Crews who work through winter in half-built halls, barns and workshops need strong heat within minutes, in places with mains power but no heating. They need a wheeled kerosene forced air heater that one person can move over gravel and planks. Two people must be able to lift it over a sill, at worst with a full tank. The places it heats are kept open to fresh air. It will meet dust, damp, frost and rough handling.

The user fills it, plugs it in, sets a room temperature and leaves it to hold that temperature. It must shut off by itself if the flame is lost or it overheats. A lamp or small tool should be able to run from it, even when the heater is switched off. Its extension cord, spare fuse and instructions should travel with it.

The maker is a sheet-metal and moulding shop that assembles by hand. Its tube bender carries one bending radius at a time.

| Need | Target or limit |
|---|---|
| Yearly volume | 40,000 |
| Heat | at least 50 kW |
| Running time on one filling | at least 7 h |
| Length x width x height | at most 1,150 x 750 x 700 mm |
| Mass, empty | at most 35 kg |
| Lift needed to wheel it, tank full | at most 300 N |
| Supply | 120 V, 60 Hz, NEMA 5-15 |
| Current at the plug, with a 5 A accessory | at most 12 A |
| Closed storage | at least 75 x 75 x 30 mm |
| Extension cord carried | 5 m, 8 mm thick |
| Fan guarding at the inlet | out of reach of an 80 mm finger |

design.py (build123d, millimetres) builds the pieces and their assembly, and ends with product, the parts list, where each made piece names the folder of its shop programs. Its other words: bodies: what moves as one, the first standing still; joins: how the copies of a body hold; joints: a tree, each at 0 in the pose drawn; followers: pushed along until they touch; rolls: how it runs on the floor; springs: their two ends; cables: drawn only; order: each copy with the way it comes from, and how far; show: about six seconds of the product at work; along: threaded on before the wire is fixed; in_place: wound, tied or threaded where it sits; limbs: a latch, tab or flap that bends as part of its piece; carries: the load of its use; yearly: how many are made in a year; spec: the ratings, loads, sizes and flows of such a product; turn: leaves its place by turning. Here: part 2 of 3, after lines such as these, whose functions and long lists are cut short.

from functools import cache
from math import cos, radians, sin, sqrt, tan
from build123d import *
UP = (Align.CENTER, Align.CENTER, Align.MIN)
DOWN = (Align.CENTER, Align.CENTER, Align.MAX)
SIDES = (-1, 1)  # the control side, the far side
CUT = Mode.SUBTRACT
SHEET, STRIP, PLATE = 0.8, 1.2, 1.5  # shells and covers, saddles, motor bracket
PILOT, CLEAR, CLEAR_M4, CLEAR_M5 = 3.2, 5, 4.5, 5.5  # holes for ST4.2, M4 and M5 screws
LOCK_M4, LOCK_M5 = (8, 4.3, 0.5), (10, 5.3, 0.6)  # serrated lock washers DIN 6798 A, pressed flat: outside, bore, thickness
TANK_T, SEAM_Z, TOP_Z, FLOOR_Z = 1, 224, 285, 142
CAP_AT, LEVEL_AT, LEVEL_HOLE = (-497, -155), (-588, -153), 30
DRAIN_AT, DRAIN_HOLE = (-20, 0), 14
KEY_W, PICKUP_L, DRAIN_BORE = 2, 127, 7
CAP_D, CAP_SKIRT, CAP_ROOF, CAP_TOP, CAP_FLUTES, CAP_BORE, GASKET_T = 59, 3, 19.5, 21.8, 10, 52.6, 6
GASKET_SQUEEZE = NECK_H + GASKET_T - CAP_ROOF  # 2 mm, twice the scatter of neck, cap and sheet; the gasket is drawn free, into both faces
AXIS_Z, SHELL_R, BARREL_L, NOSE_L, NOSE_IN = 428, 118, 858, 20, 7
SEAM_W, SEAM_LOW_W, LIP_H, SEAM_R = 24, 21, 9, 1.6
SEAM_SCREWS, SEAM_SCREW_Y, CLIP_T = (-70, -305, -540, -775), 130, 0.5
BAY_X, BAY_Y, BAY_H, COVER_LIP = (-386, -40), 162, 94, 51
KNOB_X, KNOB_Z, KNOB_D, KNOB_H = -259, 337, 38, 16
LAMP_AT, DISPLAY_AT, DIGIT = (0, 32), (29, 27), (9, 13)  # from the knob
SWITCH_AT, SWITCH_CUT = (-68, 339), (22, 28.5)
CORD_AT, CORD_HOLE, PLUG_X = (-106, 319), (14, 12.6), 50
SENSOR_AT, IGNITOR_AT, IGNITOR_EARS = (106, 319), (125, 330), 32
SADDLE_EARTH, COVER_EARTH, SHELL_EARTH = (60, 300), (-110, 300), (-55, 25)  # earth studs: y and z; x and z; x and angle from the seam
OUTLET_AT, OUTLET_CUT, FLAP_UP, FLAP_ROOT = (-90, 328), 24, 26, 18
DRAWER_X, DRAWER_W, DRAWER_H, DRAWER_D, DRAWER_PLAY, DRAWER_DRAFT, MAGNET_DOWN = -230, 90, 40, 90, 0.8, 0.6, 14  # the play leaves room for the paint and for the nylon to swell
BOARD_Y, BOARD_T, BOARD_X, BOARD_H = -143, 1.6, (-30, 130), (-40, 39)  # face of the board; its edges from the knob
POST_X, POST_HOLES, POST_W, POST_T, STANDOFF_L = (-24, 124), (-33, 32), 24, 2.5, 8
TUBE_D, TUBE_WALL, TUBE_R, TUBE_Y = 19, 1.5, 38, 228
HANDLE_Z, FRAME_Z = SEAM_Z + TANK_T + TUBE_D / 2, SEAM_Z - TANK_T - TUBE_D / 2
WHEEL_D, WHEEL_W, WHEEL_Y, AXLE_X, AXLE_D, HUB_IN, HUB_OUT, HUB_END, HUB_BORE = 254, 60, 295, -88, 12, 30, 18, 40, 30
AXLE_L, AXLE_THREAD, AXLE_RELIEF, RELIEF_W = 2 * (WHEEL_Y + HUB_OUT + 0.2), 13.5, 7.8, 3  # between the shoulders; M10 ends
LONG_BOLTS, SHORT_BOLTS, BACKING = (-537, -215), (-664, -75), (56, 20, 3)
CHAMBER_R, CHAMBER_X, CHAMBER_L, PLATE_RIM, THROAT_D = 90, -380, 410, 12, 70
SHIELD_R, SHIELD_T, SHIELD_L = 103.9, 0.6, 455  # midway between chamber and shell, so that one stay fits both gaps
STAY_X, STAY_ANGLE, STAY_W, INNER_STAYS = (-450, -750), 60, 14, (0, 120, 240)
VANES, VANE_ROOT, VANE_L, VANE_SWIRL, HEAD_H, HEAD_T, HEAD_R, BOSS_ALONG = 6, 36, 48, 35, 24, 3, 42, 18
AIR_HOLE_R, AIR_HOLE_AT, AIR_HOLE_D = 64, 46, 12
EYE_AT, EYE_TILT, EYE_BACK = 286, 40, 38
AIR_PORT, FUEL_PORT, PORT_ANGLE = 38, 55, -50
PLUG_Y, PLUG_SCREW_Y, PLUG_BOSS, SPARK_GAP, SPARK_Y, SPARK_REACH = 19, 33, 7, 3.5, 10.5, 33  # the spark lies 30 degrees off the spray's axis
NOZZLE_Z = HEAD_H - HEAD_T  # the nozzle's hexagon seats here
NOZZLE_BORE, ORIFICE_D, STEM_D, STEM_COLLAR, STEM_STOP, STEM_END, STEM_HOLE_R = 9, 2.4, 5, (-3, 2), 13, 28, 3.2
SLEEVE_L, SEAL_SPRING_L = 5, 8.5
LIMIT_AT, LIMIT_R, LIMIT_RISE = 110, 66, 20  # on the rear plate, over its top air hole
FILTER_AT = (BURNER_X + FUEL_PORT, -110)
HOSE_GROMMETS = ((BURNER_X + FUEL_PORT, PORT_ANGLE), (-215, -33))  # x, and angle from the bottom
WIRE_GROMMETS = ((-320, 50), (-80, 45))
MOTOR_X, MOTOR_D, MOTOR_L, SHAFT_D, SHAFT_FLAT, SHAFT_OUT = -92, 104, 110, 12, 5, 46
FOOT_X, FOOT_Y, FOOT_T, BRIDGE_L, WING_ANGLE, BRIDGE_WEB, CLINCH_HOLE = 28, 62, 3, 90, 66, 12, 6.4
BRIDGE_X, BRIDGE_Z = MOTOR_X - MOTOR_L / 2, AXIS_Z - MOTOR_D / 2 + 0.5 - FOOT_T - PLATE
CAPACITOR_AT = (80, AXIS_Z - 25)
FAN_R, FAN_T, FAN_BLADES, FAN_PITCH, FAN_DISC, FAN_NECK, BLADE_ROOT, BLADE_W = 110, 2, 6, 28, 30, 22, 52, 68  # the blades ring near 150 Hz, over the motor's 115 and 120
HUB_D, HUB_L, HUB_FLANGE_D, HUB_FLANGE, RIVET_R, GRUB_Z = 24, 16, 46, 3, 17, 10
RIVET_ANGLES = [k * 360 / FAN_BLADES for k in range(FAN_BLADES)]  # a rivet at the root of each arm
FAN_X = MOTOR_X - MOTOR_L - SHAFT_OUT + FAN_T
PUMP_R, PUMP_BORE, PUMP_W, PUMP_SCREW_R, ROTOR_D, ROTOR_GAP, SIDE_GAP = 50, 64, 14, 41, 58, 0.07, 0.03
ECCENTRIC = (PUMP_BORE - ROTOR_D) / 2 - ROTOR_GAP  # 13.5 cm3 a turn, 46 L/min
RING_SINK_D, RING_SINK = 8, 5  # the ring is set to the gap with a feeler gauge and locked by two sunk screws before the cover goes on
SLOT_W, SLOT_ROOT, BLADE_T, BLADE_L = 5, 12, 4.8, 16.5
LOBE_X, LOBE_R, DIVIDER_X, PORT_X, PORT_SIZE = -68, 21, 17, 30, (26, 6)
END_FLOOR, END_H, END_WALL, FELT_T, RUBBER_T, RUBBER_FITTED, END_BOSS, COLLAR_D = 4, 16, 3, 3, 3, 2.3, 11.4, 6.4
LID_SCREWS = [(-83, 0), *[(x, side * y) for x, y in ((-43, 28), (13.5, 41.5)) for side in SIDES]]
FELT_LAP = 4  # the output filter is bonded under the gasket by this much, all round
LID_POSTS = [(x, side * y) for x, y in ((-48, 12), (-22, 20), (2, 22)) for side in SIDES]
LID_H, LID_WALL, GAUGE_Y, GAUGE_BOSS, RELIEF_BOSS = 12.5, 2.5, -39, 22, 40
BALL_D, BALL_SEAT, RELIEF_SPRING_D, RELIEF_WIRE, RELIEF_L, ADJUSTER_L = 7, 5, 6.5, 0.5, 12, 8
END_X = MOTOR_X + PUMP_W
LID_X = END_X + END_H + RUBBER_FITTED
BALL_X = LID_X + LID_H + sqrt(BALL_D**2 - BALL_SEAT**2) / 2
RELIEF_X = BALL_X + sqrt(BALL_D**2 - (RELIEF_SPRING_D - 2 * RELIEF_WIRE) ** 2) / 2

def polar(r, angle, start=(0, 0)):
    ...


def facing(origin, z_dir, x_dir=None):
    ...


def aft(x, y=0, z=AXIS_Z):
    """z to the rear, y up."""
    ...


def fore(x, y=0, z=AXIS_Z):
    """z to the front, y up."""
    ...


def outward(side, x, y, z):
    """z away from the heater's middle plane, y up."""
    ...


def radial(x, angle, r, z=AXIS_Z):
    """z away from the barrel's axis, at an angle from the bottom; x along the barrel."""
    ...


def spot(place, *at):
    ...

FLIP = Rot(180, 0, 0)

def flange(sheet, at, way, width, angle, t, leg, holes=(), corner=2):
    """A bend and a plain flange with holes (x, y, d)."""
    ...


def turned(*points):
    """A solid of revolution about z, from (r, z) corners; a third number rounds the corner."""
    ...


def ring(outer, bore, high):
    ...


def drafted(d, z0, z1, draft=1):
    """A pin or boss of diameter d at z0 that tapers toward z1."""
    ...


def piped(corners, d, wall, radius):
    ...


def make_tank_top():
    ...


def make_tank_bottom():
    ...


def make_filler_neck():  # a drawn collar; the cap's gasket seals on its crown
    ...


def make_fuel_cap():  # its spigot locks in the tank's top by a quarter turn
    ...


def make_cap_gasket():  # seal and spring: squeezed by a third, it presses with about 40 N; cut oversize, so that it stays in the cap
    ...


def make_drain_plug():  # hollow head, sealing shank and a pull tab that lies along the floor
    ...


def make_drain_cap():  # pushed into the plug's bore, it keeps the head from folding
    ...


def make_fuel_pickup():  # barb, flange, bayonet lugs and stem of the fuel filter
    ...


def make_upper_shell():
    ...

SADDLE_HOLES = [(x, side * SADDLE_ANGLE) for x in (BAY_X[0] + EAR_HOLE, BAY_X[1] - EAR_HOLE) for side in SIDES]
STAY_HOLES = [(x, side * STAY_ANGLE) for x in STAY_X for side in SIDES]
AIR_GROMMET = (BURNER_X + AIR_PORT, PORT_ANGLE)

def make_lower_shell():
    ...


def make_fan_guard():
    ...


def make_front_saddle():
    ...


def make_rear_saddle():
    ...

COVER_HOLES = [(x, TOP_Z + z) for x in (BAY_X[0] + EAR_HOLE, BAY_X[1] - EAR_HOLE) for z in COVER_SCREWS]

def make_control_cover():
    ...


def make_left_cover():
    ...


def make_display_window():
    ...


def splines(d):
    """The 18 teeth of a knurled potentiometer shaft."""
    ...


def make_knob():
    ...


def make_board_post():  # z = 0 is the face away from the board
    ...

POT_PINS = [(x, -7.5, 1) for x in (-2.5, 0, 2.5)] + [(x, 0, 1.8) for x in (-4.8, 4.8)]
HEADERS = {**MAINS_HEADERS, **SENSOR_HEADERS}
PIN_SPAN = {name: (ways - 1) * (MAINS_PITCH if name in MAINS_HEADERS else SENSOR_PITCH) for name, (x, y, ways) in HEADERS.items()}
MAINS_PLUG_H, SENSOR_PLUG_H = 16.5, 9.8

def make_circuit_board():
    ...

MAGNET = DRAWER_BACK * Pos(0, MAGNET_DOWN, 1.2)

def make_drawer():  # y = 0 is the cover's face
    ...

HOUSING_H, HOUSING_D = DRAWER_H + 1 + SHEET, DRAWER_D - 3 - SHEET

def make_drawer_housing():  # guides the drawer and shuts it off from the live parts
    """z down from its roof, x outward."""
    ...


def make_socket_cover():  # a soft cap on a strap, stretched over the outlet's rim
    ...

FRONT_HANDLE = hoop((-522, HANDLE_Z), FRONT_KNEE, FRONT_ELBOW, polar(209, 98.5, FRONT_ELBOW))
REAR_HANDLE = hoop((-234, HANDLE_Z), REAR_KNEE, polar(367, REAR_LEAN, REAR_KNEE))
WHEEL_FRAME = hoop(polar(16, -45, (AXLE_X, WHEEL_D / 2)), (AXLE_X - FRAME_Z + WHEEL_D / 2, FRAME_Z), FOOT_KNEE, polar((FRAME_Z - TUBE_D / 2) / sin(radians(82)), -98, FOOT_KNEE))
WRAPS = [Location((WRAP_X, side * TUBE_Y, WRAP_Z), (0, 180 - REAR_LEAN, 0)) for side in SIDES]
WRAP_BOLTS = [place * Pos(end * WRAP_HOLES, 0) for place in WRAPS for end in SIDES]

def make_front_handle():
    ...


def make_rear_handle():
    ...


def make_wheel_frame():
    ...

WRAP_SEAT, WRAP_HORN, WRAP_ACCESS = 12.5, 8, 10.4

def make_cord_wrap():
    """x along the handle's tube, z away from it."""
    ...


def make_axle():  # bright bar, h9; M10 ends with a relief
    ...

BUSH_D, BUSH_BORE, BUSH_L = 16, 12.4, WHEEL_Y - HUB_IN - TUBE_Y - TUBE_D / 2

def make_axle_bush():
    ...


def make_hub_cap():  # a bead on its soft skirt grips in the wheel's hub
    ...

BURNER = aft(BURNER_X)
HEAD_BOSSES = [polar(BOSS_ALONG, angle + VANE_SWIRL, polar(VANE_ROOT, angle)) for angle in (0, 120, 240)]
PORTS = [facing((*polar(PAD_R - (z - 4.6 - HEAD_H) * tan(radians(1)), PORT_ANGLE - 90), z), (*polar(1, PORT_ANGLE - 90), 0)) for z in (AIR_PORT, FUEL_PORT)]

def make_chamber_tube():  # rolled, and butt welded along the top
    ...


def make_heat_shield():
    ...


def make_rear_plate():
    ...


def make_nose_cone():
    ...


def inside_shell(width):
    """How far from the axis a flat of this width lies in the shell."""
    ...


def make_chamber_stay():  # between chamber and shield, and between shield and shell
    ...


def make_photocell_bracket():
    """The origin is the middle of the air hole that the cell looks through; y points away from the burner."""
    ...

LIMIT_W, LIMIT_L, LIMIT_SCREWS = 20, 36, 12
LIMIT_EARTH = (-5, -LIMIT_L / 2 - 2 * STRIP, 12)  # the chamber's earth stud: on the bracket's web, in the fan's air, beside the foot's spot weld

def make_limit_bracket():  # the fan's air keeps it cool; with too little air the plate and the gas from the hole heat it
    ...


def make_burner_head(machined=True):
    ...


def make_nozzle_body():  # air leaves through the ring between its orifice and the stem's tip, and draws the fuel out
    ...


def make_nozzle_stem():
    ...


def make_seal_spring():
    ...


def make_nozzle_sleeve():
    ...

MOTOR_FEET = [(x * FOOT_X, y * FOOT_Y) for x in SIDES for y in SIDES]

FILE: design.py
def make_motor_bracket():
    t, angle = PLATE, radians(WING_ANGLE)
    half = (inside_shell(16) - 2 * t - (AXIS_Z - BRIDGE_Z - 2 * t) * cos(angle)) / sin(angle)
    with BuildPart() as bracket:
        with BuildSketch():
            Rectangle(BRIDGE_L, 2 * half)
            with Locations(*MOTOR_FEET):
                Circle(CLINCH_HOLE / 2, mode=CUT)
        extrude(amount=t)
        for side in SIDES:
            flange(Plane.XY, (0, side * half), 90 * side, BRIDGE_L, WING_ANGLE, t, 15)
        reach = half - 11
        for side, end in ((-1, reach), (1, CAPACITOR_AT[0] - 17)):  # webs make a channel of it, too stiff to ring with the motor
            flange(Plane.XY, (side * BRIDGE_L / 2, (end - reach) / 2), 90 - 90 * side, end + reach, -90, t, BRIDGE_WEB - t, corner=5)
        up = CAPACITOR_AT[1] - BRIDGE_Z - 2 * t
        flange(Plane.XY, (BRIDGE_L / 2, CAPACITOR_AT[0]), 0, 26, 90, t, up + 12, [(0, up, 8.5)], 4)
    return bracket.part

def fan_section(k, wide, top, bottom):
    """Across an arm, or the press tool under it, which twists about its middle from flat (k = 0) to the blade's pitch (k = 1)."""
    x, pitch = FAN_DISC + k * (BLADE_ROOT - FAN_DISC), radians(FAN_PITCH * k * k * (3 - 2 * k))
    corners = [(side * wide / 2, z - FAN_T / 2) for side, z in ((-1, bottom), (1, bottom), (1, top), (-1, top))]
    return Face(Wire.make_polygon([(x, y, FAN_T / 2 + z / cos(pitch) - y * tan(pitch)) for y, z in corners]))


def fan_arm(wide, top, bottom):
    twist = [fan_section(n / 6, wide, top, bottom) for n in range(7)]
    return extrude(twist[0], FAN_DISC, (-1, 0, 0)) + loft(twist)


def fan_plan():
    """A blade and its arm, seen along the shaft."""
    side = [(0, FAN_NECK / 2), (BLADE_ROOT + 4, FAN_NECK / 2), (FAN_R - 28, BLADE_W / 2 + 7), (FAN_R, BLADE_W / 2 - 16)]
    with BuildSketch() as petal:
        Polygon(*[(x, -y) for x, y in side], *side[::-1], align=None)
        for (x, y), r in zip(side[1:], (8, 15, 24)):
            fillet(petal.vertices().filter_by(lambda v: abs(v.X - x) + abs(abs(v.Y) - y) < 0.01), r)
    return petal.sketch


def make_fan():  # each blade is balanced about its arm, so that it only pulls on it
    blade = extrude(fan_section(1, 2 * BLADE_W, FAN_T, 0), FAN_R, (1, 0, 0)) & extrude(fan_plan(), BLADE_W, both=True)
    blade += fan_arm(FAN_NECK, FAN_T, 0)
    with BuildPart() as fan:
        with PolarLocations(0, FAN_BLADES):
            add(blade)
        fillet(fan.edges().filter_by(Axis.Z).filter_by(lambda edge: edge.center().length < FAN_DISC), 6)
        Hole(SHAFT_D / 2 + 0.25)
        with PolarLocations(RIVET_R, FAN_BLADES):
            Hole(2.05)
    return fan.part


def make_fan_hub(tapped=True):
    with BuildPart() as hub:
        add(turned((SHAFT_D / 2 + 0.02, 0), (HUB_FLANGE_D / 2, 0), (HUB_FLANGE_D / 2, HUB_FLANGE), (HUB_D / 2, HUB_FLANGE), (HUB_D / 2, HUB_L), (SHAFT_D / 2 + 0.02, HUB_L)))
        with PolarLocations(RIVET_R, FAN_BLADES):
            Hole(2.05)
        if tapped:
            with Locations(Location((0, 0, GRUB_Z), (-90, 0, 0))):
                Cylinder(3, HUB_D, align=UP, mode=CUT)  # M6 set screw
    return hub.part


PUMP_SCREWS = [polar(PUMP_SCREW_R, angle) for angle in (45, 135, 225, 315)]
RING_SCREWS = [(side * PUMP_SCREW_R, 0) for side in SIDES]


def make_pump_ring():
    with BuildPart() as body:
        Cylinder(PUMP_R, PUMP_W, align=UP)
        with Locations((0, -ECCENTRIC)):
            Hole(PUMP_BORE / 2)
        with Locations(*PUMP_SCREWS):
            Hole(CLEAR_M4 / 2)
        with Locations(*[(*at, PUMP_W) for at in RING_SCREWS]):
            CounterBoreHole(CLEAR_M4 / 2, RING_SINK_D / 2, RING_SINK)
    return body.part


def make_pump_rotor(stock=0):
    with BuildPart() as rotor:
        with BuildSketch():
            Circle(SHAFT_D / 2 + 0.02)
            with Locations((0, SHAFT_FLAT + 0.05)):
                Rectangle(SHAFT_D, SHAFT_D, align=(Align.CENTER, Align.MIN), mode=CUT)
        bore = extrude(amount=PUMP_W, mode=Mode.PRIVATE)
        with BuildSketch():
            Circle(ROTOR_D / 2 + stock)
            with PolarLocations(SLOT_ROOT, 4):
                Rectangle(ROTOR_D / 2, SLOT_W, align=(Align.MIN, Align.CENTER), mode=CUT)
        extrude(amount=PUMP_W - 2 * SIDE_GAP)
        add(bore, mode=CUT)
    return rotor.part


def make_pump_vane():
    """The round tip's centre is the origin."""
    with BuildPart() as vane:
        with BuildSketch():
            Circle(BLADE_T / 2)
            Rectangle(BLADE_L - BLADE_T / 2, BLADE_T, align=(Align.MAX, Align.CENTER))
        extrude(amount=PUMP_W - 2 * SIDE_GAP)
    return vane.part


def vane_reach(angle):
    """From the rotor's axis to the centre of a vane's tip that touches the ring."""
    return sqrt(((PUMP_BORE - BLADE_T) / 2) ** 2 - (ECCENTRIC * cos(radians(angle))) ** 2) - ECCENTRIC * sin(radians(angle))


def egg(inset=0, x0=-200, x1=200, corner=0):
    """Outline of the pump's covers, or the part of it between x0 and x1."""
    big, small = PUMP_R - inset, LOBE_R - inset
    angle = 90 + Vector(sqrt(LOBE_X**2 - (big - small) ** 2), big - small).get_angle(Vector(1, 0))
    with BuildSketch() as outline:
        with BuildLine():
            a = CenterArc((0, 0), big, -angle, 2 * angle)
            b = CenterArc((LOBE_X, 0), small, angle, 360 - 2 * angle)
            Line(a @ 1, b @ 0)
            Line(b @ 1, a @ 0)
        make_face()
        with Locations(((x0 + x1) / 2, 0)):
            Rectangle(x1 - x0, 200, mode=Mode.INTERSECT)
        if corner:
            fillet(outline.vertices().filter_by(lambda v: min(abs(v.X - x0), abs(v.X - x1)) < 0.01), corner)
    return outline.sketch


def make_pump_end_cover(machined=True):
    with BuildPart() as cover:
        extrude(egg(), END_H, taper=1.5)
        for part in (dict(x1=DIVIDER_X), dict(x0=DIVIDER_X + END_WALL)):  # outlet and inlet chambers
            chamber = extrude(Pos(0, 0, END_H) * egg(END_WALL, corner=2, **part), END_FLOOR - END_H, taper=2.5, mode=Mode.PRIVATE)
            add(chamber.fillet(1, chamber.edges().group_by(Axis.Z)[0]), mode=CUT)
        with Locations(*LID_SCREWS, (LOBE_X, 0)):
            add(drafted(END_BOSS, 1, END_H, 2))
        with Locations(*LID_SCREWS):  # the filter cover is screwed down on these collars
            add(drafted(COLLAR_D, END_H, END_H + RUBBER_FITTED, 2))
        with Locations(*LID_SCREWS, (LOBE_X, 0)):
            add(drafted(3, END_H + RUBBER_FITTED, 5, 2), mode=CUT)
        with BuildSketch():
            with Locations((-PORT_X, 0), (PORT_X, 0)):
                SlotOverall(*PORT_SIZE, 90)
        extrude(amount=END_FLOOR, taper=-3, mode=CUT)
        with Locations(*PUMP_SCREWS):
            add(drafted(CLEAR_M4 + 0.4, END_FLOOR, 0, 3), mode=CUT)
        if machined:
            with Locations(*LID_SCREWS):
                Hole(2)  # M4
            with Locations((LOBE_X, 0)):
                Hole(2.5)  # M5, for the air nipple
    return cover.part


def filter_outline(inset=0):
    with BuildSketch() as outline:
        add(egg(END_WALL + 0.3 + inset, LOBE_X + 6.5 + inset, DIVIDER_X - 0.3 - inset, 3))
        with Locations(*LID_SCREWS):
            Circle(END_BOSS / 2 + 0.3 + inset, mode=CUT)
    return outline.sketch


def make_lint_filter():
    with BuildPart() as pad:
        with BuildSketch():
            add(filter_outline())
            with Locations(*PUMP_SCREWS):
                Circle(4.2, mode=CUT)
        extrude(amount=END_H - END_FLOOR - FELT_T)
    return pad.part


def make_output_filter():  # the gasket is its rim, and is clamped between the covers; the air presses the lap shut
    with BuildPart() as felt:
        extrude(filter_outline(), FELT_T)
    return felt.part


def make_pump_gasket():
    with BuildPart() as gasket:
        with BuildSketch():
            add(egg())
            add(filter_outline(FELT_LAP), mode=CUT)
            add(egg(6, x0=DIVIDER_X + END_WALL + 3, corner=3), mode=CUT)
            with Locations(*LID_SCREWS):
                Circle(COLLAR_D / 2 + 0.1, mode=CUT)
            with Locations((LOBE_X, 0)):
                Circle(2.5, mode=CUT)
        extrude(amount=RUBBER_T)
    return gasket.part


def intake_pocket(oversize=0):
    return egg(LID_WALL - oversize, x0=DIVIDER_X + LID_WALL - oversize, corner=1.2)


# G1/8 for the gauge and M10 for the relief valve: place, height, boss, core, through hole, thread, pitch, depth
LID_PORTS = ((GAUGE_Y, GAUGE_BOSS, 16, 8.8, 8.5, 9.73, 0.907, 9), (LOBE_X, RELIEF_BOSS, 15.5, 8.5, BALL_SEAT, 10, 1.5, 15))


def make_filter_cover(tapped=True):
    roof = LID_H - LID_WALL
    with BuildPart() as lid:
        extrude(egg(), LID_H, taper=1)
        extrude(egg(LID_WALL + 0.5, x1=DIVIDER_X, corner=2), roof, taper=1, mode=CUT)
        extrude(Pos(0, 0, LID_H) * intake_pocket(), -roof, taper=1, mode=CUT)
        with Locations(*LID_SCREWS):
            add(drafted(10.6, LID_H - 1, 0))
            add(drafted(CLEAR_M4 + 0.3, 0, LID_H, 0.7), mode=CUT)
        with Locations(*LID_POSTS):  # they back the output filter
            add(drafted(3.6, roof, -RUBBER_FITTED))
        with Locations(*[(LOBE_X, side * 4.5) for side in SIDES]):  # they hold the gasket down round the air nipple
            add(drafted(3.4, roof, 0))
        with Locations((PORT_X + 2, 0, 0)), GridLocations(0, 15, 1, 3):  # air inlet
            Cylinder(5, LID_WALL, align=UP, mode=CUT)
        for x, top, d, bore, seat, thread, pitch, deep in LID_PORTS:
            with Locations((x, 0)):
                add(drafted(d, LID_H, top, 0.6))
                add(drafted(bore, top, LID_H, 0.5), mode=CUT)
                Cylinder(seat / 2, LID_H, align=UP, mode=CUT)
            if tapped:
                with Locations((x, 0, top)):
                    Cylinder(thread / 2, deep, align=DOWN, mode=CUT)
    return lid.part


def make_intake_filter():  # cut oversize, so that it stays in its pocket
    with BuildPart() as foam:
        extrude(intake_pocket(0.3), LID_H - LID_WALL)
    return foam.part


def make_relief_spring():
    return ring(RELIEF_SPRING_D, RELIEF_SPRING_D - 2 * RELIEF_WIRE, RELIEF_L)


# ---- Bought parts ----


def pan_screw(d, long, head_d, head_h, point=0.5):
    with BuildPart() as screw:
        add(turned((0, -long), (max(d / 2 - point, 0.4), -long), (d / 2, point - long), (d / 2, 0), (head_d / 2, 0), (head_d / 2, head_h, head_h * 0.55), (0, head_h)))
        with Locations((0, 0, head_h)):
            for turn in (0, 90):
                Box(d, d / 5, head_h * 0.6, (0, 0, turn), align=DOWN, mode=CUT)
    return screw.part


def hexagon(flats, high, *more, bore=0):
    with BuildPart() as part:
        with BuildSketch():
            RegularPolygon(flats / 2, 6, major_radius=False)
        extrude(amount=high)
        for solid in more:
            add(solid)
        if bore:
            Hole(bore / 2)
    return part.part


def hex_bolt(long):
    return hexagon(8, 3.5, drafted(5, 0, -long, 0))


def lock_nut(d, flats, high, over_all):
    return hexagon(flats, high, drafted(flats - 0.5, high, over_all, 15), bore=d)


def make_earth_stud():
    return turned((0, 0), (2.75, 0), (2.75, 1), (2, 1), (2, 8), (0, 8))


def make_earth_nut():
    return hexagon(7, 4.6, turned((0, 0), (5, 0), (5, 0.8), (3.5, 1.4), (0, 1.4)), bore=4)


def make_clip_nut():
    """y is the screw's axis; the lower shell's flange lies between y = 0 and -SHEET."""
    edge = SHELL_R + SEAM_LOW_W - SEAM_SCREW_Y
    with BuildPart() as clip:
        with Locations((0, -SHEET / 2, -6)):
            Box(12, SHEET + 2 * CLIP_T, edge + 6 + CLIP_T, align=UP)
            Box(12, SHEET, edge + 6, align=UP, mode=CUT)
        with Locations(Rot(90, 0, 0)):
            add(drafted(6, SHEET, SHEET + 4, 0))
            Cylinder(2, 12, mode=CUT)
            Cylinder(CLEAR / 2, 5, align=DOWN, mode=CUT)
    return clip.part


def make_tube_plug():
    r = TUBE_D / 2 - TUBE_WALL + 0.04
    ribs = [p for z in (-7.5, -5, -2.5) for p in ((r - 1.2, z), (r, z + 0.6), (r, z + 1.2), (r - 1.2, z + 1.2))]
    return turned((r - 2.6, -7.5), *ribs, (r - 1.2, 0), (TUBE_D / 2, 0), (TUBE_D / 2, 2, 1), (0, 2), (0, 0), (r - 2.6, 0))


def make_dome_nut():
    with BuildPart() as nut:
        add(hexagon(16, 8, turned((0, 8), (7.6, 8), (7.6, 20, 7.2), (0, 20))))
        Cylinder(5, 12, align=UP, mode=CUT)
    return nut.part


def make_adjusting_screw():  # the air that lifts the ball leaves through its key hole
    with BuildPart() as screw:
        Cylinder(5, ADJUSTER_L, align=UP)
        add(hexagon(5, ADJUSTER_L), mode=CUT)
    return screw.part


def make_hose_barb():
    teeth = [p for z in (6.8, 10.5, 14.2) for p in ((2, z), (2.4, z))]
    return hexagon(8, 4, turned((0, -4.5), (2.5, -4.5), (2.5, 0), (2, 4), *teeth, (1.9, 18), (0, 18)), bore=2.5)


def grommet(hole, bore, rim):
    return turned((bore / 2, 2), (rim / 2, 2, 0.8), (rim / 2, 0), (hole / 2, 0), (hole / 2, -1), (rim / 2, -1), (rim / 2, -3, 0.8), (bore / 2, -3))


def make_tyre():
    r, w, shoulder, blocks = WHEEL_D / 2, WHEEL_W / 2, 29, 40
    with BuildSketch(Plane.XZ) as section:
        with Locations((62, 0)):
            Rectangle(r - 62, WHEEL_W, align=(Align.MIN, Align.CENTER))
        fillet(section.vertices().group_by(Axis.X)[-1], shoulder)
        with Locations((r, 0), (r - 42, w), (r - 42, -w), *[(x, side * y) for x, y in (polar(shoulder, angle, (r - shoulder, w - shoulder)) for angle in (25, 55)) for side in SIDES]):
            Circle(1.3, mode=CUT)
    with BuildSketch(Plane.XZ) as tread:
        with Locations((r - 42, 0)):
            Rectangle(50, WHEEL_W + 4, align=(Align.MIN, Align.CENTER))
        with Locations((r - 2.5, 0)):
            RectangleRounded(r, WHEEL_W - 5, shoulder - 2.5, align=(Align.MAX, Align.CENTER), mode=CUT)
    with BuildPart() as tyre:
        revolve(section.sketch, Axis.Z)
        groove = extrude(tread.sketch, 1.2, both=True, mode=Mode.PRIVATE)
        with PolarLocations(0, blocks, 180 / blocks):
            add(groove, mode=CUT, clean=False)
    return tyre.part

def make_wheel_rim():
    half = [(18, 12), (50, 12, 3), (58, WHEEL_W / 2 + 1.5), (67, WHEEL_W / 2 + 1.5), (67, WHEEL_W / 2), (62, WHEEL_W / 2)]
    with BuildPart() as rim:
        add(turned((HUB_BORE / 2, 1 - HUB_IN), (18, 1 - HUB_IN), *[(p[0], -p[1], *p[2:]) for p in half], *half[::-1], (18, HUB_END), (HUB_BORE / 2, HUB_END)))
        with PolarLocations(39, 4, 10):
            Cylinder(5, 48)  # rim bolts
        with Locations(facing((*polar(48, 320), 12), (*polar(-0.4, 320), 1))):
            Cylinder(4, 30, align=UP)  # valve
    return rim.part


def make_wheel_bearings():  # unground cart bearings, sold for bright bar as it comes
    r = AXLE_D / 2 + 0.1
    return turned((r, -HUB_IN), (9, -HUB_IN), (9, 1 - HUB_IN), (HUB_BORE / 2, 1 - HUB_IN), (HUB_BORE / 2, HUB_OUT - 1), (9, HUB_OUT - 1), (9, HUB_OUT), (r, HUB_OUT))


def make_fuel_gauge():
    r = LEVEL_HOLE / 2
    head = [(0, 7), (15, 6.5), (16, 5), (20, 3), (20, 0), (18.9, 0), (18.9, 1.6), (16.3, 1.6), (16.3, 0), (r, 0), (r, -TANK_T), (r + 0.5, -TANK_T), (r - 1, -8)]
    return turned(*head, (3, -8), (3, -95), (12, -95), (12, -120), (3, -120), (3, -135), (0, -135))


def make_fuel_strainer():
    with BuildPart() as strainer:
        add(turned((5.5, 5), (6, 4.5), (6, 0), (4.8, 0), (4.8, -11), (0, -11), (0, -12.5), (7.2, -12.5), (7.2, 8), (5.5, 8)))
        with Locations((0, 0, -6)):  # the mesh lies in these windows
            for turn in (0, 90):
                Box(20, 5, 8, (0, 0, turn), mode=CUT)
    return strainer.part


def make_motor():
    r = MOTOR_D / 2
    with BuildPart() as motor:
        add(turned((0, 0), (r, 0), (r, 8 - MOTOR_L, 6), (16, 8 - MOTOR_L), (16, -MOTOR_L), (0, -MOTOR_L)))
        with Locations((0, 0.5 - r - FOOT_T / 2, -MOTOR_L / 2)):
            Box(2 * FOOT_Y + 14, FOOT_T, 2 * FOOT_X + 16)
        with Locations(*[Location((y, -r, x - MOTOR_L / 2), (90, 0, 0)) for x, y in MOTOR_FEET]):
            Cylinder(CLEAR_M5 / 2, 10, mode=CUT)
        with Locations(*PUMP_SCREWS, *RING_SCREWS):
            Cylinder(2, 10, align=DOWN, mode=CUT)
        Hole(SHAFT_D / 2 + 0.05)
    return motor.part


def make_motor_shaft():
    with BuildPart() as shaft:
        add(drafted(SHAFT_D, PUMP_W - 1, -MOTOR_L - SHAFT_OUT, 0))
        for z, long in ((0, PUMP_W), (-MOTOR_L - SHAFT_OUT, 24)):
            with Locations((0, SHAFT_FLAT, z)):
                Box(SHAFT_D, 2, long, align=(Align.CENTER, Align.MIN, Align.MIN), mode=CUT)
    return shaft.part


def make_capacitor():
    with BuildPart() as capacitor:
        add(turned((0, -10), (4, -10), (4, 0), (22.5, 0, 1), (22.5, 94, 1), (0, 94)))
        with Locations((0, -8, 94), (0, 8, 94)):
            Box(6.3, 0.8, 9, align=UP)
    return capacitor.part


def make_gauge_case():
    return turned((1, -8), (4.865, -8), (4.865, 0), (7, 0), (7, 8), (18.5, 8, 2), (18.5, 28), (19.5, 28), (19.5, 34), (17, 34), (17, 29), (0, 29), (0, 0), (1, 0))


def make_gauge_dial():
    with BuildPart() as dial:
        add(Pos(0, 0, 29) * ring(34, 2.1, 0.5))
        with Locations((0, 0, 29.5)), PolarLocations(14.4, 11, -45, 270, endpoint=True):
            Box(3, 0.5, 0.5, mode=CUT)
    return dial.part


def make_gauge_pointer():
    with BuildPart() as pointer:
        with BuildSketch(Plane.XY.offset(29.7)):
            Circle(2)
            Polygon((-1, -5), (1, -5), (0.2, 14), (-0.2, 14), align=None, rotation=135)
        extrude(amount=0.5)
        add(drafted(2, 29, 29.7, 0))
    return pointer.part


def make_spark_plug():
    """z = 0 is the seat of its flange."""
    with BuildPart() as plug:
        with Locations((0, PLUG_Y, -12)):
            Box(18, 8, 30, align=UP)
        with BuildSketch():
            with Locations((0, PLUG_SCREW_Y - 4)):
                RectangleRounded(16, 18, 3)
            with Locations((0, PLUG_SCREW_Y)):
                Circle(CLEAR / 2, mode=CUT)
        extrude(amount=1.5)
        for side in SIDES:
            tip = (side * (SPARK_GAP / 2 + 1), SPARK_Y, -SPARK_REACH)
            add(piped([(side * 5, PLUG_Y, 28), (side * 5, PLUG_Y, -18), (*tip[:2], 4 - SPARK_REACH), tip], 2, 0, 3))
    return plug.part


def make_photocell():
    return turned((0, -12), (4.5, -12), (5.5, -STRIP), (5, -STRIP), (5, 0), (7, 0), (7, 6), (0, 6))


def make_room_sensor():
    return turned((0, -8), (3.4, -8), (4.5, -STRIP), (4, -STRIP), (4, 0), (6, 0), (6, 2), (2.5, 2), (2.5, 9, 2), (0, 9))


def make_limit_control():
    with BuildPart() as control:
        with BuildSketch():
            SlotOverall(32, 10, 90)
            with GridLocations(0, 2 * LIMIT_SCREWS, 1, 2):
                Circle(1.7, mode=CUT)
        extrude(amount=0.7)
        Cylinder(8, 11, align=UP)
        with Locations((-6, 0, 11), (6, 0, 11)):
            Box(0.8, 6.3, 9, align=UP)
    return control.part


def make_ignitor():
    with BuildPart() as ignitor:
        Box(36, 48, 46, align=UP)
        fillet(ignitor.edges().filter_by(Axis.Z), 3)
        with BuildSketch():
            SlotOverall(2 * IGNITOR_EARS + 12, 14, 90)
            with GridLocations(0, 2 * IGNITOR_EARS, 1, 2):
                Circle(CLEAR_M4 / 2, mode=CUT)
        extrude(amount=2.5)
    return ignitor.part


def snap_in(cut, rim, rim_t, deep, tabs):
    """Body of a switch or outlet that snaps into a panel from +z."""
    with BuildPart() as body:
        Box(*rim, rim_t, align=UP)
        chamfer(body.faces().sort_by(Axis.Z)[-1].edges(), 0.5)
        Box(cut[0] - 0.3, cut[1] - 0.3, deep, align=DOWN)
        with BuildSketch(Plane.YZ):
            end = cut[1] / 2 - 0.2
            Polygon((end, -SHEET), (end + 0.75, -1.6), (end, -11), (-end, -11), (-end - 0.75, -1.6), (-end, -SHEET), align=None)
        extrude(amount=5, both=True)
        with Locations(*[(x, y, -deep) for x, y in tabs]):
            Box(6.3, 0.8, 9, align=DOWN)
    return body.part


SWITCH_TABS, OUTLET_TABS, ROCKER_TILT = ((0, 0), (0, 10)), ((7, 5), (-7, 5), (0, -7)), 8  # the outlet's: live, neutral, earth
ROCKER_PIVOT = Location((0, 0, 1.1), (0, 90, 0))


def make_switch_housing():
    with BuildPart() as housing:
        add(snap_in(SWITCH_CUT, (25, 31), 2.2, 17, SWITCH_TABS))
        with Locations((0, 0, -5.6)):
            Box(20.3, 26.2, 10, align=UP, mode=CUT)
        with Locations(ROCKER_PIVOT):
            Cylinder(0.65, 21.2, mode=CUT)
    return housing.part


def make_switch_rocker():  # about its pivot
    with BuildPart() as rocker:
        with BuildSketch(Plane.YZ):
            Circle(12.9)
            Polygon((0, 1.4), (-13, 3.2), (-13, -2), (13, -2), (13, 3.2), align=None, mode=Mode.INTERSECT)
        extrude(amount=10, both=True)
        Cylinder(0.6, 21.1, rotation=(0, 90, 0))
    return rocker.part


def make_outlet():  # NEMA 5-15R: with the earth hole down, the longer neutral slot is on the left
    with BuildPart() as outlet:
        add(snap_in((OUTLET_CUT, OUTLET_CUT), (28, 28), 3, 20, OUTLET_TABS))
        for x, long in ((-6.35, 8.7), (6.35, 7)):
            with Locations((x, 4, 3)):
                Box(2, long, 18, align=DOWN, mode=CUT)
        with Locations((0, -7.9, 3)):
            Cylinder(2.6, 21, align=DOWN, mode=CUT)
    return outlet.part


CORD_D, CORD_END = 7.8, BAY_X[1] - 14


def make_power_cord():  # z = 0 is the plug's face
    with BuildPart() as cord:
        for z, w, h in ((0, 26, 25), (-14, 26, 24), (-34, 14, 13)):
            with BuildSketch(Plane.XY.offset(z)):
                RectangleRounded(w, h, h * 0.3)
        loft(ruled=True)
        Cylinder(CORD_D / 2, PLUG_X - CORD_END, align=DOWN)
    return cord.part


def make_plug_pins():  # NEMA 5-15P
    with BuildPart() as pins:
        with Locations((-6.35, 5.2, 0), (6.35, 5.2, 0)):
            Box(1.5, 6.35, 17.5, align=UP)
        with Locations((0, -6.7, 0)):
            add(turned((0, 0), (2.375, 0), (2.375, 20.6, 1.9), (0, 20.6)))
    return pins.part


def make_cord_bushing():
    r = CORD_HOLE[0] / 2
    with BuildPart() as bushing:
        add(turned((r - 0.9, -10.8), (r + 0.5, -STRIP), (r - 0.1, -STRIP), (r - 0.1, 0), (0, 0), (0, -10.8)))
        Box(30, CORD_HOLE[1] - 0.2, 30, mode=Mode.INTERSECT)
        Cylinder(8.5, 7.2, align=UP)
        Box(30, 15, 30, mode=Mode.INTERSECT)
        Hole(CORD_D / 2)
    return bushing.part


def make_ring_terminal():
    with BuildPart() as terminal:
        add(ring(8, 4.3, 0.75))
        with Locations((3, 0, 0)):
            Box(4, 2.8, 0.75, align=(Align.MIN, Align.CENTER, Align.MIN))
        with Locations(Location((6.5, 0, 2), (0, 90, 0))):
            Cylinder(2, 10, align=UP)
    return terminal.part


def make_potentiometer():
    with BuildPart() as body:
        Box(9.5, 10.6, 10, align=UP)
        Cylinder(3.5, 15, align=UP)
        with Locations((0, -6.2, 5)):
            Box(8.5, 4, 1.6)
        with Locations(*[(x, y, 1) for x, y, d in POT_PINS]):
            Box(0.7, 0.5, 9)
        with Locations((0, 0, 8)):
            Cylinder(3.05, 10, align=UP, mode=CUT)
    return body.part


def make_potentiometer_shaft():
    with BuildPart() as shaft:
        add(drafted(6, 8, 16, 0))
        with BuildSketch(Plane.XY.offset(16)):
            Polygon(*splines(6), align=None)
            Rectangle(7, 1, mode=CUT)
        extrude(amount=9)
    return shaft.part


def make_lamp():  # on its spacer
    return turned((0, 0), (3, 0), (3, 9), (5.5, 9), (5.5, 11), (5, 11), (5, 22.5, 4.8), (0, 22.5))


def make_display():  # on its socket strips
    with BuildPart() as display:
        with GridLocations(0, 12.7, 1, 2):
            Box(20.2, 2.5, 8.5, align=UP)
        with Locations((0, 0, 8.5)):
            Box(20.2, 16, 7, align=UP)
    return display.part


def header(span, ends, deep, base, pin):
    with BuildPart() as part:
        Box(span + ends, deep, base, align=UP)
        with Locations((0, deep / 2, 0)):  # the plug latches on this wall
            Box(span, 1, 2.5 * base, align=(Align.CENTER, Align.MAX, Align.MIN))
        with Locations(*[(side * span / 2, 0, -3.4) for side in SIDES]):
            Box(pin, pin, 3.4 + 3 * base, align=UP)
    return part.part


def crimp_plug(span, ends, deep, base, pin, high):
    with BuildPart() as part:
        with Locations((0, 0, base)):
            Box(span + ends, deep + 2, high - base, align=UP)
        add(header(span, ends, deep, base, pin), mode=CUT)
    return part.part


VH, XH = (3.9, 8.5, 3.2, 1.14), (4.9, 5.7, 2, 0.64)


def port_spot(k, out):
    return spot(BURNER * PORTS[k], 0, 0, out)


def make_fuel_hose():
    knee = radial(FILTER_AT[0], PORT_ANGLE, FILTER_AT[1] / sin(radians(PORT_ANGLE))).position
    return piped([port_spot(1, 4), knee, Vector(*FILTER_AT, TOP_Z + 6)], 8, 2, 20)


def make_air_hose():
    x, angle = HOSE_GROMMETS[1]
    low = radial(x, angle, 156).position
    return piped([port_spot(0, 4), port_spot(0, 132), Vector(AIR_GROMMET[0], low.Y, low.Z), low, radial(x, angle, 100).position, Vector(x, LOBE_X, AXIS_Z), Vector(END_X - 4, LOBE_X, AXIS_Z)], 8, 2, 14)


# ---- Where things sit ----

BARREL, ON_TANK = Pos(0, 0, AXIS_Z), Pos(0, 0, TOP_Z)
PUMP, END, LID = aft(MOTOR_X), aft(END_X), aft(LID_X)
GASKET = END * Pos(0, 0, END_H + (RUBBER_FITTED - RUBBER_T) / 2)
NOZZLE, SPARK = BURNER * Pos(0, 0, NOZZLE_Z), BURNER * Pos(0, 0, HEAD_H)
EYE_HOLE = BURNER * Rot(0, 0, EYE_AT - 90) * Pos(0, AIR_HOLE_R)
EYE = EYE_HOLE * Rot(-EYE_TILT, 0, 0) * Pos(0, 0, EYE_BACK)
LIMIT = BURNER * Rot(0, 0, LIMIT_AT) * Pos(LIMIT_R, 0)
BOARD = outward(-1, KNOB_X, -BOARD_Y - BOARD_T, KNOB_Z)
ON_BOARD = BOARD * Pos(0, 0, BOARD_T)
DRAWER, DRAIN = Pos(DRAWER_X, BAY_Y, TOP_Z), Pos(*DRAIN_AT, FLOOR_Z)
SWITCH, OUTLET = outward(-1, SWITCH_AT[0], BAY_Y, SWITCH_AT[1]), outward(1, OUTLET_AT[0], BAY_Y, OUTLET_AT[1])
IGNITOR = aft(BAY_X[0] + STRIP, *IGNITOR_AT)
EARTHS = [  # the cord's own and a second on the rear saddle, one on each cover, one in each shell, the chamber's and its mate on the front saddle
    *[fore(BAY_X[1] - STRIP, side * SADDLE_EARTH[0], SADDLE_EARTH[1]) for side in SIDES],
    *[facing((COVER_EARTH[0], side * (BAY_Y - SHEET), COVER_EARTH[1]), (0, -side, 0), (1, 0, 0)) for side in SIDES],
    *[radial(SHELL_EARTH[0], 90 + up * SHELL_EARTH[1], inside_shell(5.5), AXIS_Z + lift) * Rot(0, 180, 0) for up, lift in ((-1, 0), (1, CLIP_T))],
    LIMIT * facing(LIMIT_EARTH, (0, -1, 0), (0, 0, 1)), aft(BAY_X[0] + STRIP, *SADDLE_EARTH),
]
CAPACITOR = fore(BRIDGE_X + BRIDGE_L / 2 + PLATE, *CAPACITOR_AT)
GAUGE, HUB = LID * Pos(GAUGE_Y, 0, GAUGE_BOSS), aft(FAN_X)
WHEELS = [outward(side, AXLE_X, WHEEL_Y, WHEEL_D / 2) for side in SIDES]
VANE_ANGLES = (0, 90, 180, 270)
POST_SPOTS = [BOARD * Pos(x, y) for x in POST_X for y in POST_HOLES]
ON_HANDLE, UNDER_FLANGE, UNDER_FRAME = HANDLE_Z + TUBE_D / 2, SEAM_Z - TANK_T, FRAME_Z - TUBE_D / 2
SEATS = {  # fasteners and other small parts; each comes from its own +z
    "Saddle screw": [radial(*at, inside_shell(8)) * FLIP for at in SADDLE_HOLES],
    "Chamber screw": [radial(*at, SHELL_R) for at in STAY_HOLES],
    "Shield screw": [radial(STAY_X[0], angle, SHIELD_R) for angle in INNER_STAYS],  # the front stays slide in the shield as the chamber grows
    "Clip nut": [outward(side, x, SEAM_SCREW_Y, AXIS_Z) for x in SEAM_SCREWS for side in SIDES],
    **{f"Shell {name}": [Pos(x, side * SEAM_SCREW_Y, AXIS_Z + CLIP_T + SHEET + z) for x in SEAM_SCREWS for side in SIDES] for name, z in (("lock washer", 0), ("screw", LOCK_M4[2]))},
    "Cover screw": [outward(side, x, BAY_Y, z) for side in SIDES for x, z in COVER_HOLES],
    **{f"Motor {name}": [Pos(BRIDGE_X + x, y, BRIDGE_Z + PLATE + FOOT_T + z) for x, y in MOTOR_FEET] for name, z in (("lock washer", 0), ("screw", LOCK_M5[2]))},
    "Motor nut": [Pos(BRIDGE_X + x, y, BRIDGE_Z) * FLIP for x, y in MOTOR_FEET],
    "Ignitor screw": [IGNITOR * Pos(0, side * IGNITOR_EARS, -STRIP) * FLIP for side in SIDES],
    "Ignitor nut": [IGNITOR * Pos(0, side * IGNITOR_EARS, 2.5) for side in SIDES],
    **{f"Earth {name}": [place * Pos(0, 0, z) for place in EARTHS] for name, z in (("stud", 0), ("washer", 1), ("terminal", 1.8), ("nut", 2.55))},
    "Spark plug screw": [SPARK * Pos(0, PLUG_SCREW_Y, 1.5)],
    "Socket cover screw": [OUTLET * Pos(0, FLAP_UP, 2)],
    "Socket cover nut": [OUTLET * Pos(0, FLAP_UP, -SHEET) * FLIP],
    "Burner screw": [SPARK * Pos(*at) for at in HEAD_BOSSES],
    "Limit screw": [LIMIT * Pos(0, end * LIMIT_SCREWS, LIMIT_RISE + 0.7) for end in SIDES],
    "Ring screw": [PUMP * Pos(*at, PUMP_W - RING_SINK) for at in RING_SCREWS],
    "Pump screw": [END * Pos(*at, END_FLOOR) for at in PUMP_SCREWS],
    "Filter cover screw": [LID * Pos(*at, LID_H) for at in LID_SCREWS],
    "Board screw": [place * Pos(0, 0, BOARD_T) for place in POST_SPOTS],
    **{f"{name} {part}": [BOARD * Pos(x, y) * FLIP] for name, (x, y, ways) in HEADERS.items() for part in ("header", "plug")},
    "Standoff": [place * FLIP for place in POST_SPOTS],
    "Fan rivet": [HUB * Pos(*polar(RIVET_R, angle), HUB_FLANGE) for angle in RIVET_ANGLES],
    "Long bolt": [Pos(x, side * TUBE_Y, ON_HANDLE) for x in LONG_BOLTS for side in SIDES],
    "Short bolt": [Pos(x, side * TUBE_Y, ON_HANDLE) for x in SHORT_BOLTS for side in SIDES],
    "Backing strip": [Pos(x, side * TUBE_Y, UNDER_FLANGE) * FLIP for x in SHORT_BOLTS for side in SIDES],
    "Frame nut": [Pos(x, side * TUBE_Y, z) * FLIP for xs, z in ((LONG_BOLTS, UNDER_FRAME), (SHORT_BOLTS, UNDER_FLANGE - BACKING[2])) for x in xs for side in SIDES],
    "Wrap screw": [place * Pos(0, 0, WRAP_SEAT) for place in WRAP_BOLTS],
    "Wrap nut": [place * Pos(0, 0, -TUBE_D / 2) * FLIP for place in WRAP_BOLTS],
    "Axle bush": [place * Pos(0, 0, -HUB_IN - BUSH_L) for place in WHEELS],
    "Axle washer": [outward(side, AXLE_X, AXLE_L / 2, WHEEL_D / 2) for side in SIDES],
    "Wheel nut": [outward(side, AXLE_X, AXLE_L / 2 + 2, WHEEL_D / 2) for side in SIDES],
    "Hub cap": [place * Pos(0, 0, HUB_END) for place in WHEELS],
    "Tube plug": [facing(end, Vector(end) - Vector(corner)) for tube in (FRONT_HANDLE, REAR_HANDLE, WHEEL_FRAME) for end, corner in (tube[:2], tube[:-3:-1])],

    "Hose grommet": [radial(*at, SHELL_R + 0.1) for at in (*HOSE_GROMMETS, AIR_GROMMET)],
    "Wire grommet": [radial(*at, SHELL_R) for at in WIRE_GROMMETS],
    "Hose barb": [BURNER * PORTS[0], BURNER * PORTS[1], fore(END_X, LOBE_X)],
    "Chamber stay": [radial(*at) * Rot(0, 0, 90) for at in [(*at, SHIELD_R) for at in STAY_HOLES] + [(x, angle, CHAMBER_R) for x in STAY_X for angle in INNER_STAYS]],
}


def copies(name, part):
    return [place * part for place in SEATS[name]]


if __name__ == "__main__":
    sheet_screw, m4_screw, m5_nut = pan_screw(4.2, 9.5, 8, 3.5, 3), pan_screw(4, 25, 8, 3.1), lock_nut(5, 8, 4.7, 6.2)
    tyre, rim, bearings, vane, wrap, post = make_tyre(), make_wheel_rim(), make_wheel_bearings(), make_pump_vane(), make_cord_wrap(), make_board_post()
    seal_washer, short_m4, m4_nut = ring(10, 5.3, 1), pan_screw(4, 10, 8, 3.1), lock_nut(4, 7, 3.2, 5)
    assembly = Compound(children=[
        Pos(0, 0, SEAM_Z) * make_tank_top(),  # Tank top-1
        Pos(0, 0, SEAM_Z) * FLIP * make_tank_bottom(),  # Tank bottom-1
        ON_TANK * Pos(*CAP_AT) * make_filler_neck(),  # Filler neck-1
        ON_TANK * Pos(*CAP_AT) * make_fuel_cap(),  # Fuel cap-1
        ON_TANK * Pos(*CAP_AT, CAP_ROOF - GASKET_T + GASKET_SQUEEZE / 3) * make_cap_gasket(),  # Cap gasket-1
        ON_TANK * Pos(*LEVEL_AT) * make_fuel_gauge(),  # Fuel gauge-1
        ON_TANK * Pos(*LEVEL_AT, 0.8) * Torus(17.5, 1),  # Gauge seal-1
        DRAIN * make_drain_plug(),  # Drain plug-1
        DRAIN * Pos(0, 0, -5) * make_drain_cap(),  # Drain cap-1
        ON_TANK * Pos(*FILTER_AT) * make_fuel_pickup(),  # Fuel pickup-1
        ON_TANK * Pos(*FILTER_AT, -PICKUP_L) * make_fuel_strainer(),  # Fuel strainer-1
        ON_TANK * Pos(*FILTER_AT, 0.8) * Torus(13, 1),  # Pickup seal-1
        aft(BAY_X[0], 0, TOP_Z) * make_front_saddle(),  # Front saddle-1
        fore(BAY_X[1], 0, TOP_Z) * make_rear_saddle(),  # Rear saddle-1
        BARREL * make_lower_shell(),  # Lower shell-1
        BARREL * Pos(0, 0, CLIP_T) * make_upper_shell(),  # Upper shell-1
        aft(0) * make_fan_guard(),  # Fan guard-1
        outward(-1, 0, BAY_Y - SHEET, 0) * make_control_cover(),  # Control cover-1
        outward(1, 0, BAY_Y - SHEET, 0) * make_left_cover(),  # Left cover-1
        outward(-1, KNOB_X, BAY_Y - SHEET - 1, KNOB_Z) * Pos(*DISPLAY_AT) * make_display_window(),  # Display window-1
        outward(-1, KNOB_X, BAY_Y + 1, KNOB_Z) * make_knob(),  # Knob-1
        *[BOARD * Pos(x, 0, -STANDOFF_L) * post for x in POST_X],  # Board post
        BOARD * make_circuit_board(),  # Circuit board-1
        ON_BOARD * make_potentiometer(),  # Potentiometer-1
        ON_BOARD * make_potentiometer_shaft(),  # Potentiometer shaft-1
        ON_BOARD * Pos(*LAMP_AT) * make_lamp(),  # Lamp-1
        ON_BOARD * Pos(*DISPLAY_AT) * make_display(),  # Display-1
        *copies("Mains header", header(PIN_SPAN["Mains"], *VH)),  # Mains header
        *copies("Mains plug", crimp_plug(PIN_SPAN["Mains"], *VH, MAINS_PLUG_H)),  # Mains plug
        *copies("Switch header", header(PIN_SPAN["Switch"], *VH)),  # Switch header
        *copies("Switch plug", crimp_plug(PIN_SPAN["Switch"], *VH, MAINS_PLUG_H)),  # Switch plug
        *copies("Motor header", header(PIN_SPAN["Motor"], *VH)),  # Motor header
        *copies("Motor plug", crimp_plug(PIN_SPAN["Motor"], *VH, MAINS_PLUG_H)),  # Motor plug
        *copies("Ignitor header", header(PIN_SPAN["Ignitor"], *VH)),  # Ignitor header
        *copies("Ignitor plug", crimp_plug(PIN_SPAN["Ignitor"], *VH, MAINS_PLUG_H)),  # Ignitor plug
        *copies("Photocell header", header(PIN_SPAN["Photocell"], *XH)),
        *copies("Photocell plug", crimp_plug(PIN_SPAN["Photocell"], *XH, SENSOR_PLUG_H)),
        *copies("Sensor header", header(PIN_SPAN["Sensor"], *XH)),  # Sensor header
        *copies("Sensor plug", crimp_plug(PIN_SPAN["Sensor"], *XH, SENSOR_PLUG_H)),  # Sensor plug
        SWITCH * make_switch_housing(),  # Power switch-1
        SWITCH * Pos(ROCKER_PIVOT.position) * Rot(ROCKER_TILT, 0, 0) * make_switch_rocker(),  # Switch rocker-1
        OUTLET * make_outlet(),  # Outlet-1
        OUTLET * make_socket_cover(),  # Socket cover-1
        DRAWER * facing((0, 1.9 - DRAWER_D + (HOUSING_D + SHEET) / 2, HOUSING_H), (0, 0, -1), (0, 1, 0)) * make_drawer_housing(),  # Drawer housing-1
        DRAWER * make_drawer(),  # Drawer-1
        DRAWER * MAGNET * Cylinder(7.5, 3, align=UP),  # Drawer magnet-1
        IGNITOR * make_ignitor(),  # Ignitor-1
        aft(BAY_X[1], *SENSOR_AT) * make_room_sensor(),  # Room sensor-1
        aft(BAY_X[1], *CORD_AT) * make_cord_bushing(),  # Cord bushing-1
        aft(PLUG_X, *CORD_AT) * make_power_cord(),  # Power cord-1
        aft(PLUG_X, *CORD_AT) * make_plug_pins(),  # Plug pins-1
        *copies("Earth stud", make_earth_stud()),  # Earth stud
        *copies("Earth washer", ring(9, 4.3, 0.8)),  # Earth washer
        *copies("Earth terminal", make_ring_terminal()),  # Earth terminal
        *copies("Earth nut", make_earth_nut()),  # Earth nut
        fore(CHAMBER_X) * make_chamber_tube(),  # Chamber tube-1
        aft(CHAMBER_X - PLATE_RIM) * make_rear_plate(),  # Rear plate-1
        fore(CHAMBER_X - CHAMBER_L) * make_nose_cone(),  # Nose cone-1
        fore(CHAMBER_X) * make_heat_shield(),  # Heat shield-1
        *copies("Chamber stay", make_chamber_stay()),  # Chamber stay
        BURNER * make_burner_head(),  # Burner head-1
        NOZZLE * make_nozzle_body(),  # Nozzle body-1
        NOZZLE * make_nozzle_stem(),  # Nozzle stem-1
        *[NOZZLE * Pos(0, 0, STEM_STOP + z) * seal_washer for z in (0, 1 + SEAL_SPRING_L)],  # Seal washer
        NOZZLE * Pos(0, 0, STEM_STOP + 1) * make_seal_spring(),  # Seal spring-1
        NOZZLE * Pos(0, 0, STEM_STOP + 2 + SEAL_SPRING_L) * make_nozzle_sleeve(),  # Nozzle sleeve-1
        SPARK * make_spark_plug(),  # Spark plug-1
        EYE_HOLE * make_photocell_bracket(),
        EYE * make_photocell(),
        LIMIT * make_limit_bracket(),  # Limit bracket-1
        LIMIT * Pos(0, 0, LIMIT_RISE) * make_limit_control(),  # Limit control-1
        Pos(BRIDGE_X, 0, BRIDGE_Z) * make_motor_bracket(),  # Motor bracket-1
        PUMP * make_motor(),  # Motor-1
        PUMP * make_motor_shaft(),  # Motor shaft-1
        CAPACITOR * make_capacitor(),  # Capacitor-1
        CAPACITOR * Pos(0, 0, -PLATE - 4) * hexagon(13, 4, bore=8),  # Capacitor nut-1
        fore(FAN_X) * Rot(0, 0, 60) * make_fan(),  # Fan-1
        HUB * make_fan_hub(),  # Fan hub-1
        HUB * Location((0, SHAFT_FLAT + 8, GRUB_Z), (-90, 0, 0)) * (drafted(6, 0, -8, 0) - Pos(0, 0, -3) * hexagon(3, 3)),  # Set screw-1
        PUMP * make_pump_ring(),  # Pump ring-1
        PUMP * Pos(0, 0, SIDE_GAP) * make_pump_rotor(),  # Pump rotor-1
        *[PUMP * Rot(0, 0, angle) * Pos(vane_reach(angle), 0, SIDE_GAP) * vane for angle in VANE_ANGLES],  # Pump vane
        END * make_pump_end_cover(),  # Pump end cover-1
        END * Pos(0, 0, END_FLOOR) * make_lint_filter(),  # Lint filter-1
        GASKET * Pos(0, 0, -FELT_T) * make_output_filter(),  # Output filter-1
        GASKET * make_pump_gasket(),  # Pump gasket-1
        LID * make_filter_cover(),  # Filter cover-1
        LID * Pos(0, 0, LID_WALL) * make_intake_filter(),  # Intake filter-1
        aft(BALL_X, LOBE_X) * Sphere(BALL_D / 2),  # Relief ball-1
        aft(RELIEF_X, LOBE_X) * make_relief_spring(),  # Relief spring-1
        aft(RELIEF_X + RELIEF_L, LOBE_X) * make_adjusting_screw(),  # Adjusting screw-1
        GAUGE * make_gauge_case(),  # Pressure gauge-1
        GAUGE * make_gauge_dial(),  # Gauge dial-1
        GAUGE * make_gauge_pointer(),  # Gauge pointer-1
        Pos() * make_fuel_hose(),  # Fuel hose-1
        Pos() * make_air_hose(),  # Air hose-1
        Pos() * make_front_handle(),  # Front handle-1
        Pos() * make_rear_handle(),  # Rear handle-1
        Pos() * make_wheel_frame(),  # Wheel frame-1
        *[place * wrap for place in WRAPS],  # Cord wrap
        outward(1, AXLE_X, 0, WHEEL_D / 2) * make_axle(),  # Axle-1
        *[place * tyre for place in WHEELS],  # Tyre
        *[place * rim for place in WHEELS],  # Wheel rim
        *[place * bearings for place in WHEELS],  # Wheel bearings
        *copies("Axle bush", make_axle_bush()),  # Axle bush
        *copies("Axle washer", ring(20, 10.5, 2)),  # Axle washer
        *copies("Wheel nut", make_dome_nut()),  # Wheel nut
        *copies("Hub cap", make_hub_cap()),  # Hub cap
        *copies("Tube plug", make_tube_plug()),  # Tube plug
        *copies("Clip nut", make_clip_nut()),  # Clip nut
        *copies("Hose barb", make_hose_barb()),  # Hose barb
        *copies("Hose grommet", grommet(12, 8, 16)),  # Hose grommet
        *copies("Wire grommet", grommet(20, 15, 25)),  # Wire grommet
        *copies("Saddle screw", sheet_screw),  # Saddle screw
        *copies("Chamber screw", sheet_screw),  # Chamber screw
        *copies("Shield screw", sheet_screw),  # Shield screw
        *copies("Shell lock washer", ring(*LOCK_M4)),  # Shell lock washer
        *copies("Shell screw", pan_screw(4, 8, 8, 3.1)),  # Shell screw
        *copies("Cover screw", sheet_screw),  # Cover screw
        *copies("Motor lock washer", ring(*LOCK_M5)),  # Motor lock washer
        *copies("Motor screw", pan_screw(5, 10, 9.5, 3.7)),  # Motor screw
        *copies("Motor nut", turned((2.5, -0.9), (CLINCH_HOLE / 2, -0.9), (CLINCH_HOLE / 2, 0), (4.35, 0), (4.35, 2), (2.5, 2))),  # Motor nut
        *copies("Ignitor screw", short_m4),  # Ignitor screw
        *copies("Ignitor nut", m4_nut),  # Ignitor nut
        *copies("Spark plug screw", sheet_screw),  # Spark plug screw
        *copies("Socket cover screw", short_m4),  # Socket cover screw
        *copies("Socket cover nut", m4_nut),  # Socket cover nut
        *copies("Burner screw", pan_screw(4.2, 32, 8, 3.5, 3)),  # Burner screw
        *copies("Limit screw", pan_screw(2.9, 6.5, 5.5, 2.4, 2)),  # Limit screw
        *copies("Ring screw", drafted(4, 0, -16, 0) + drafted(7, 0, 4, 0) - Pos(0, 0, 1.8) * hexagon(3, 3)),  # Ring screw
        *copies("Pump screw", m4_screw),  # Pump screw
        *copies("Filter cover screw", m4_screw),  # Filter cover screw
        *copies("Board screw", pan_screw(3, 6, 5.6, 2.4)),  # Board screw
        *copies("Standoff", ring(4.2, 3, STANDOFF_L)),  # Standoff
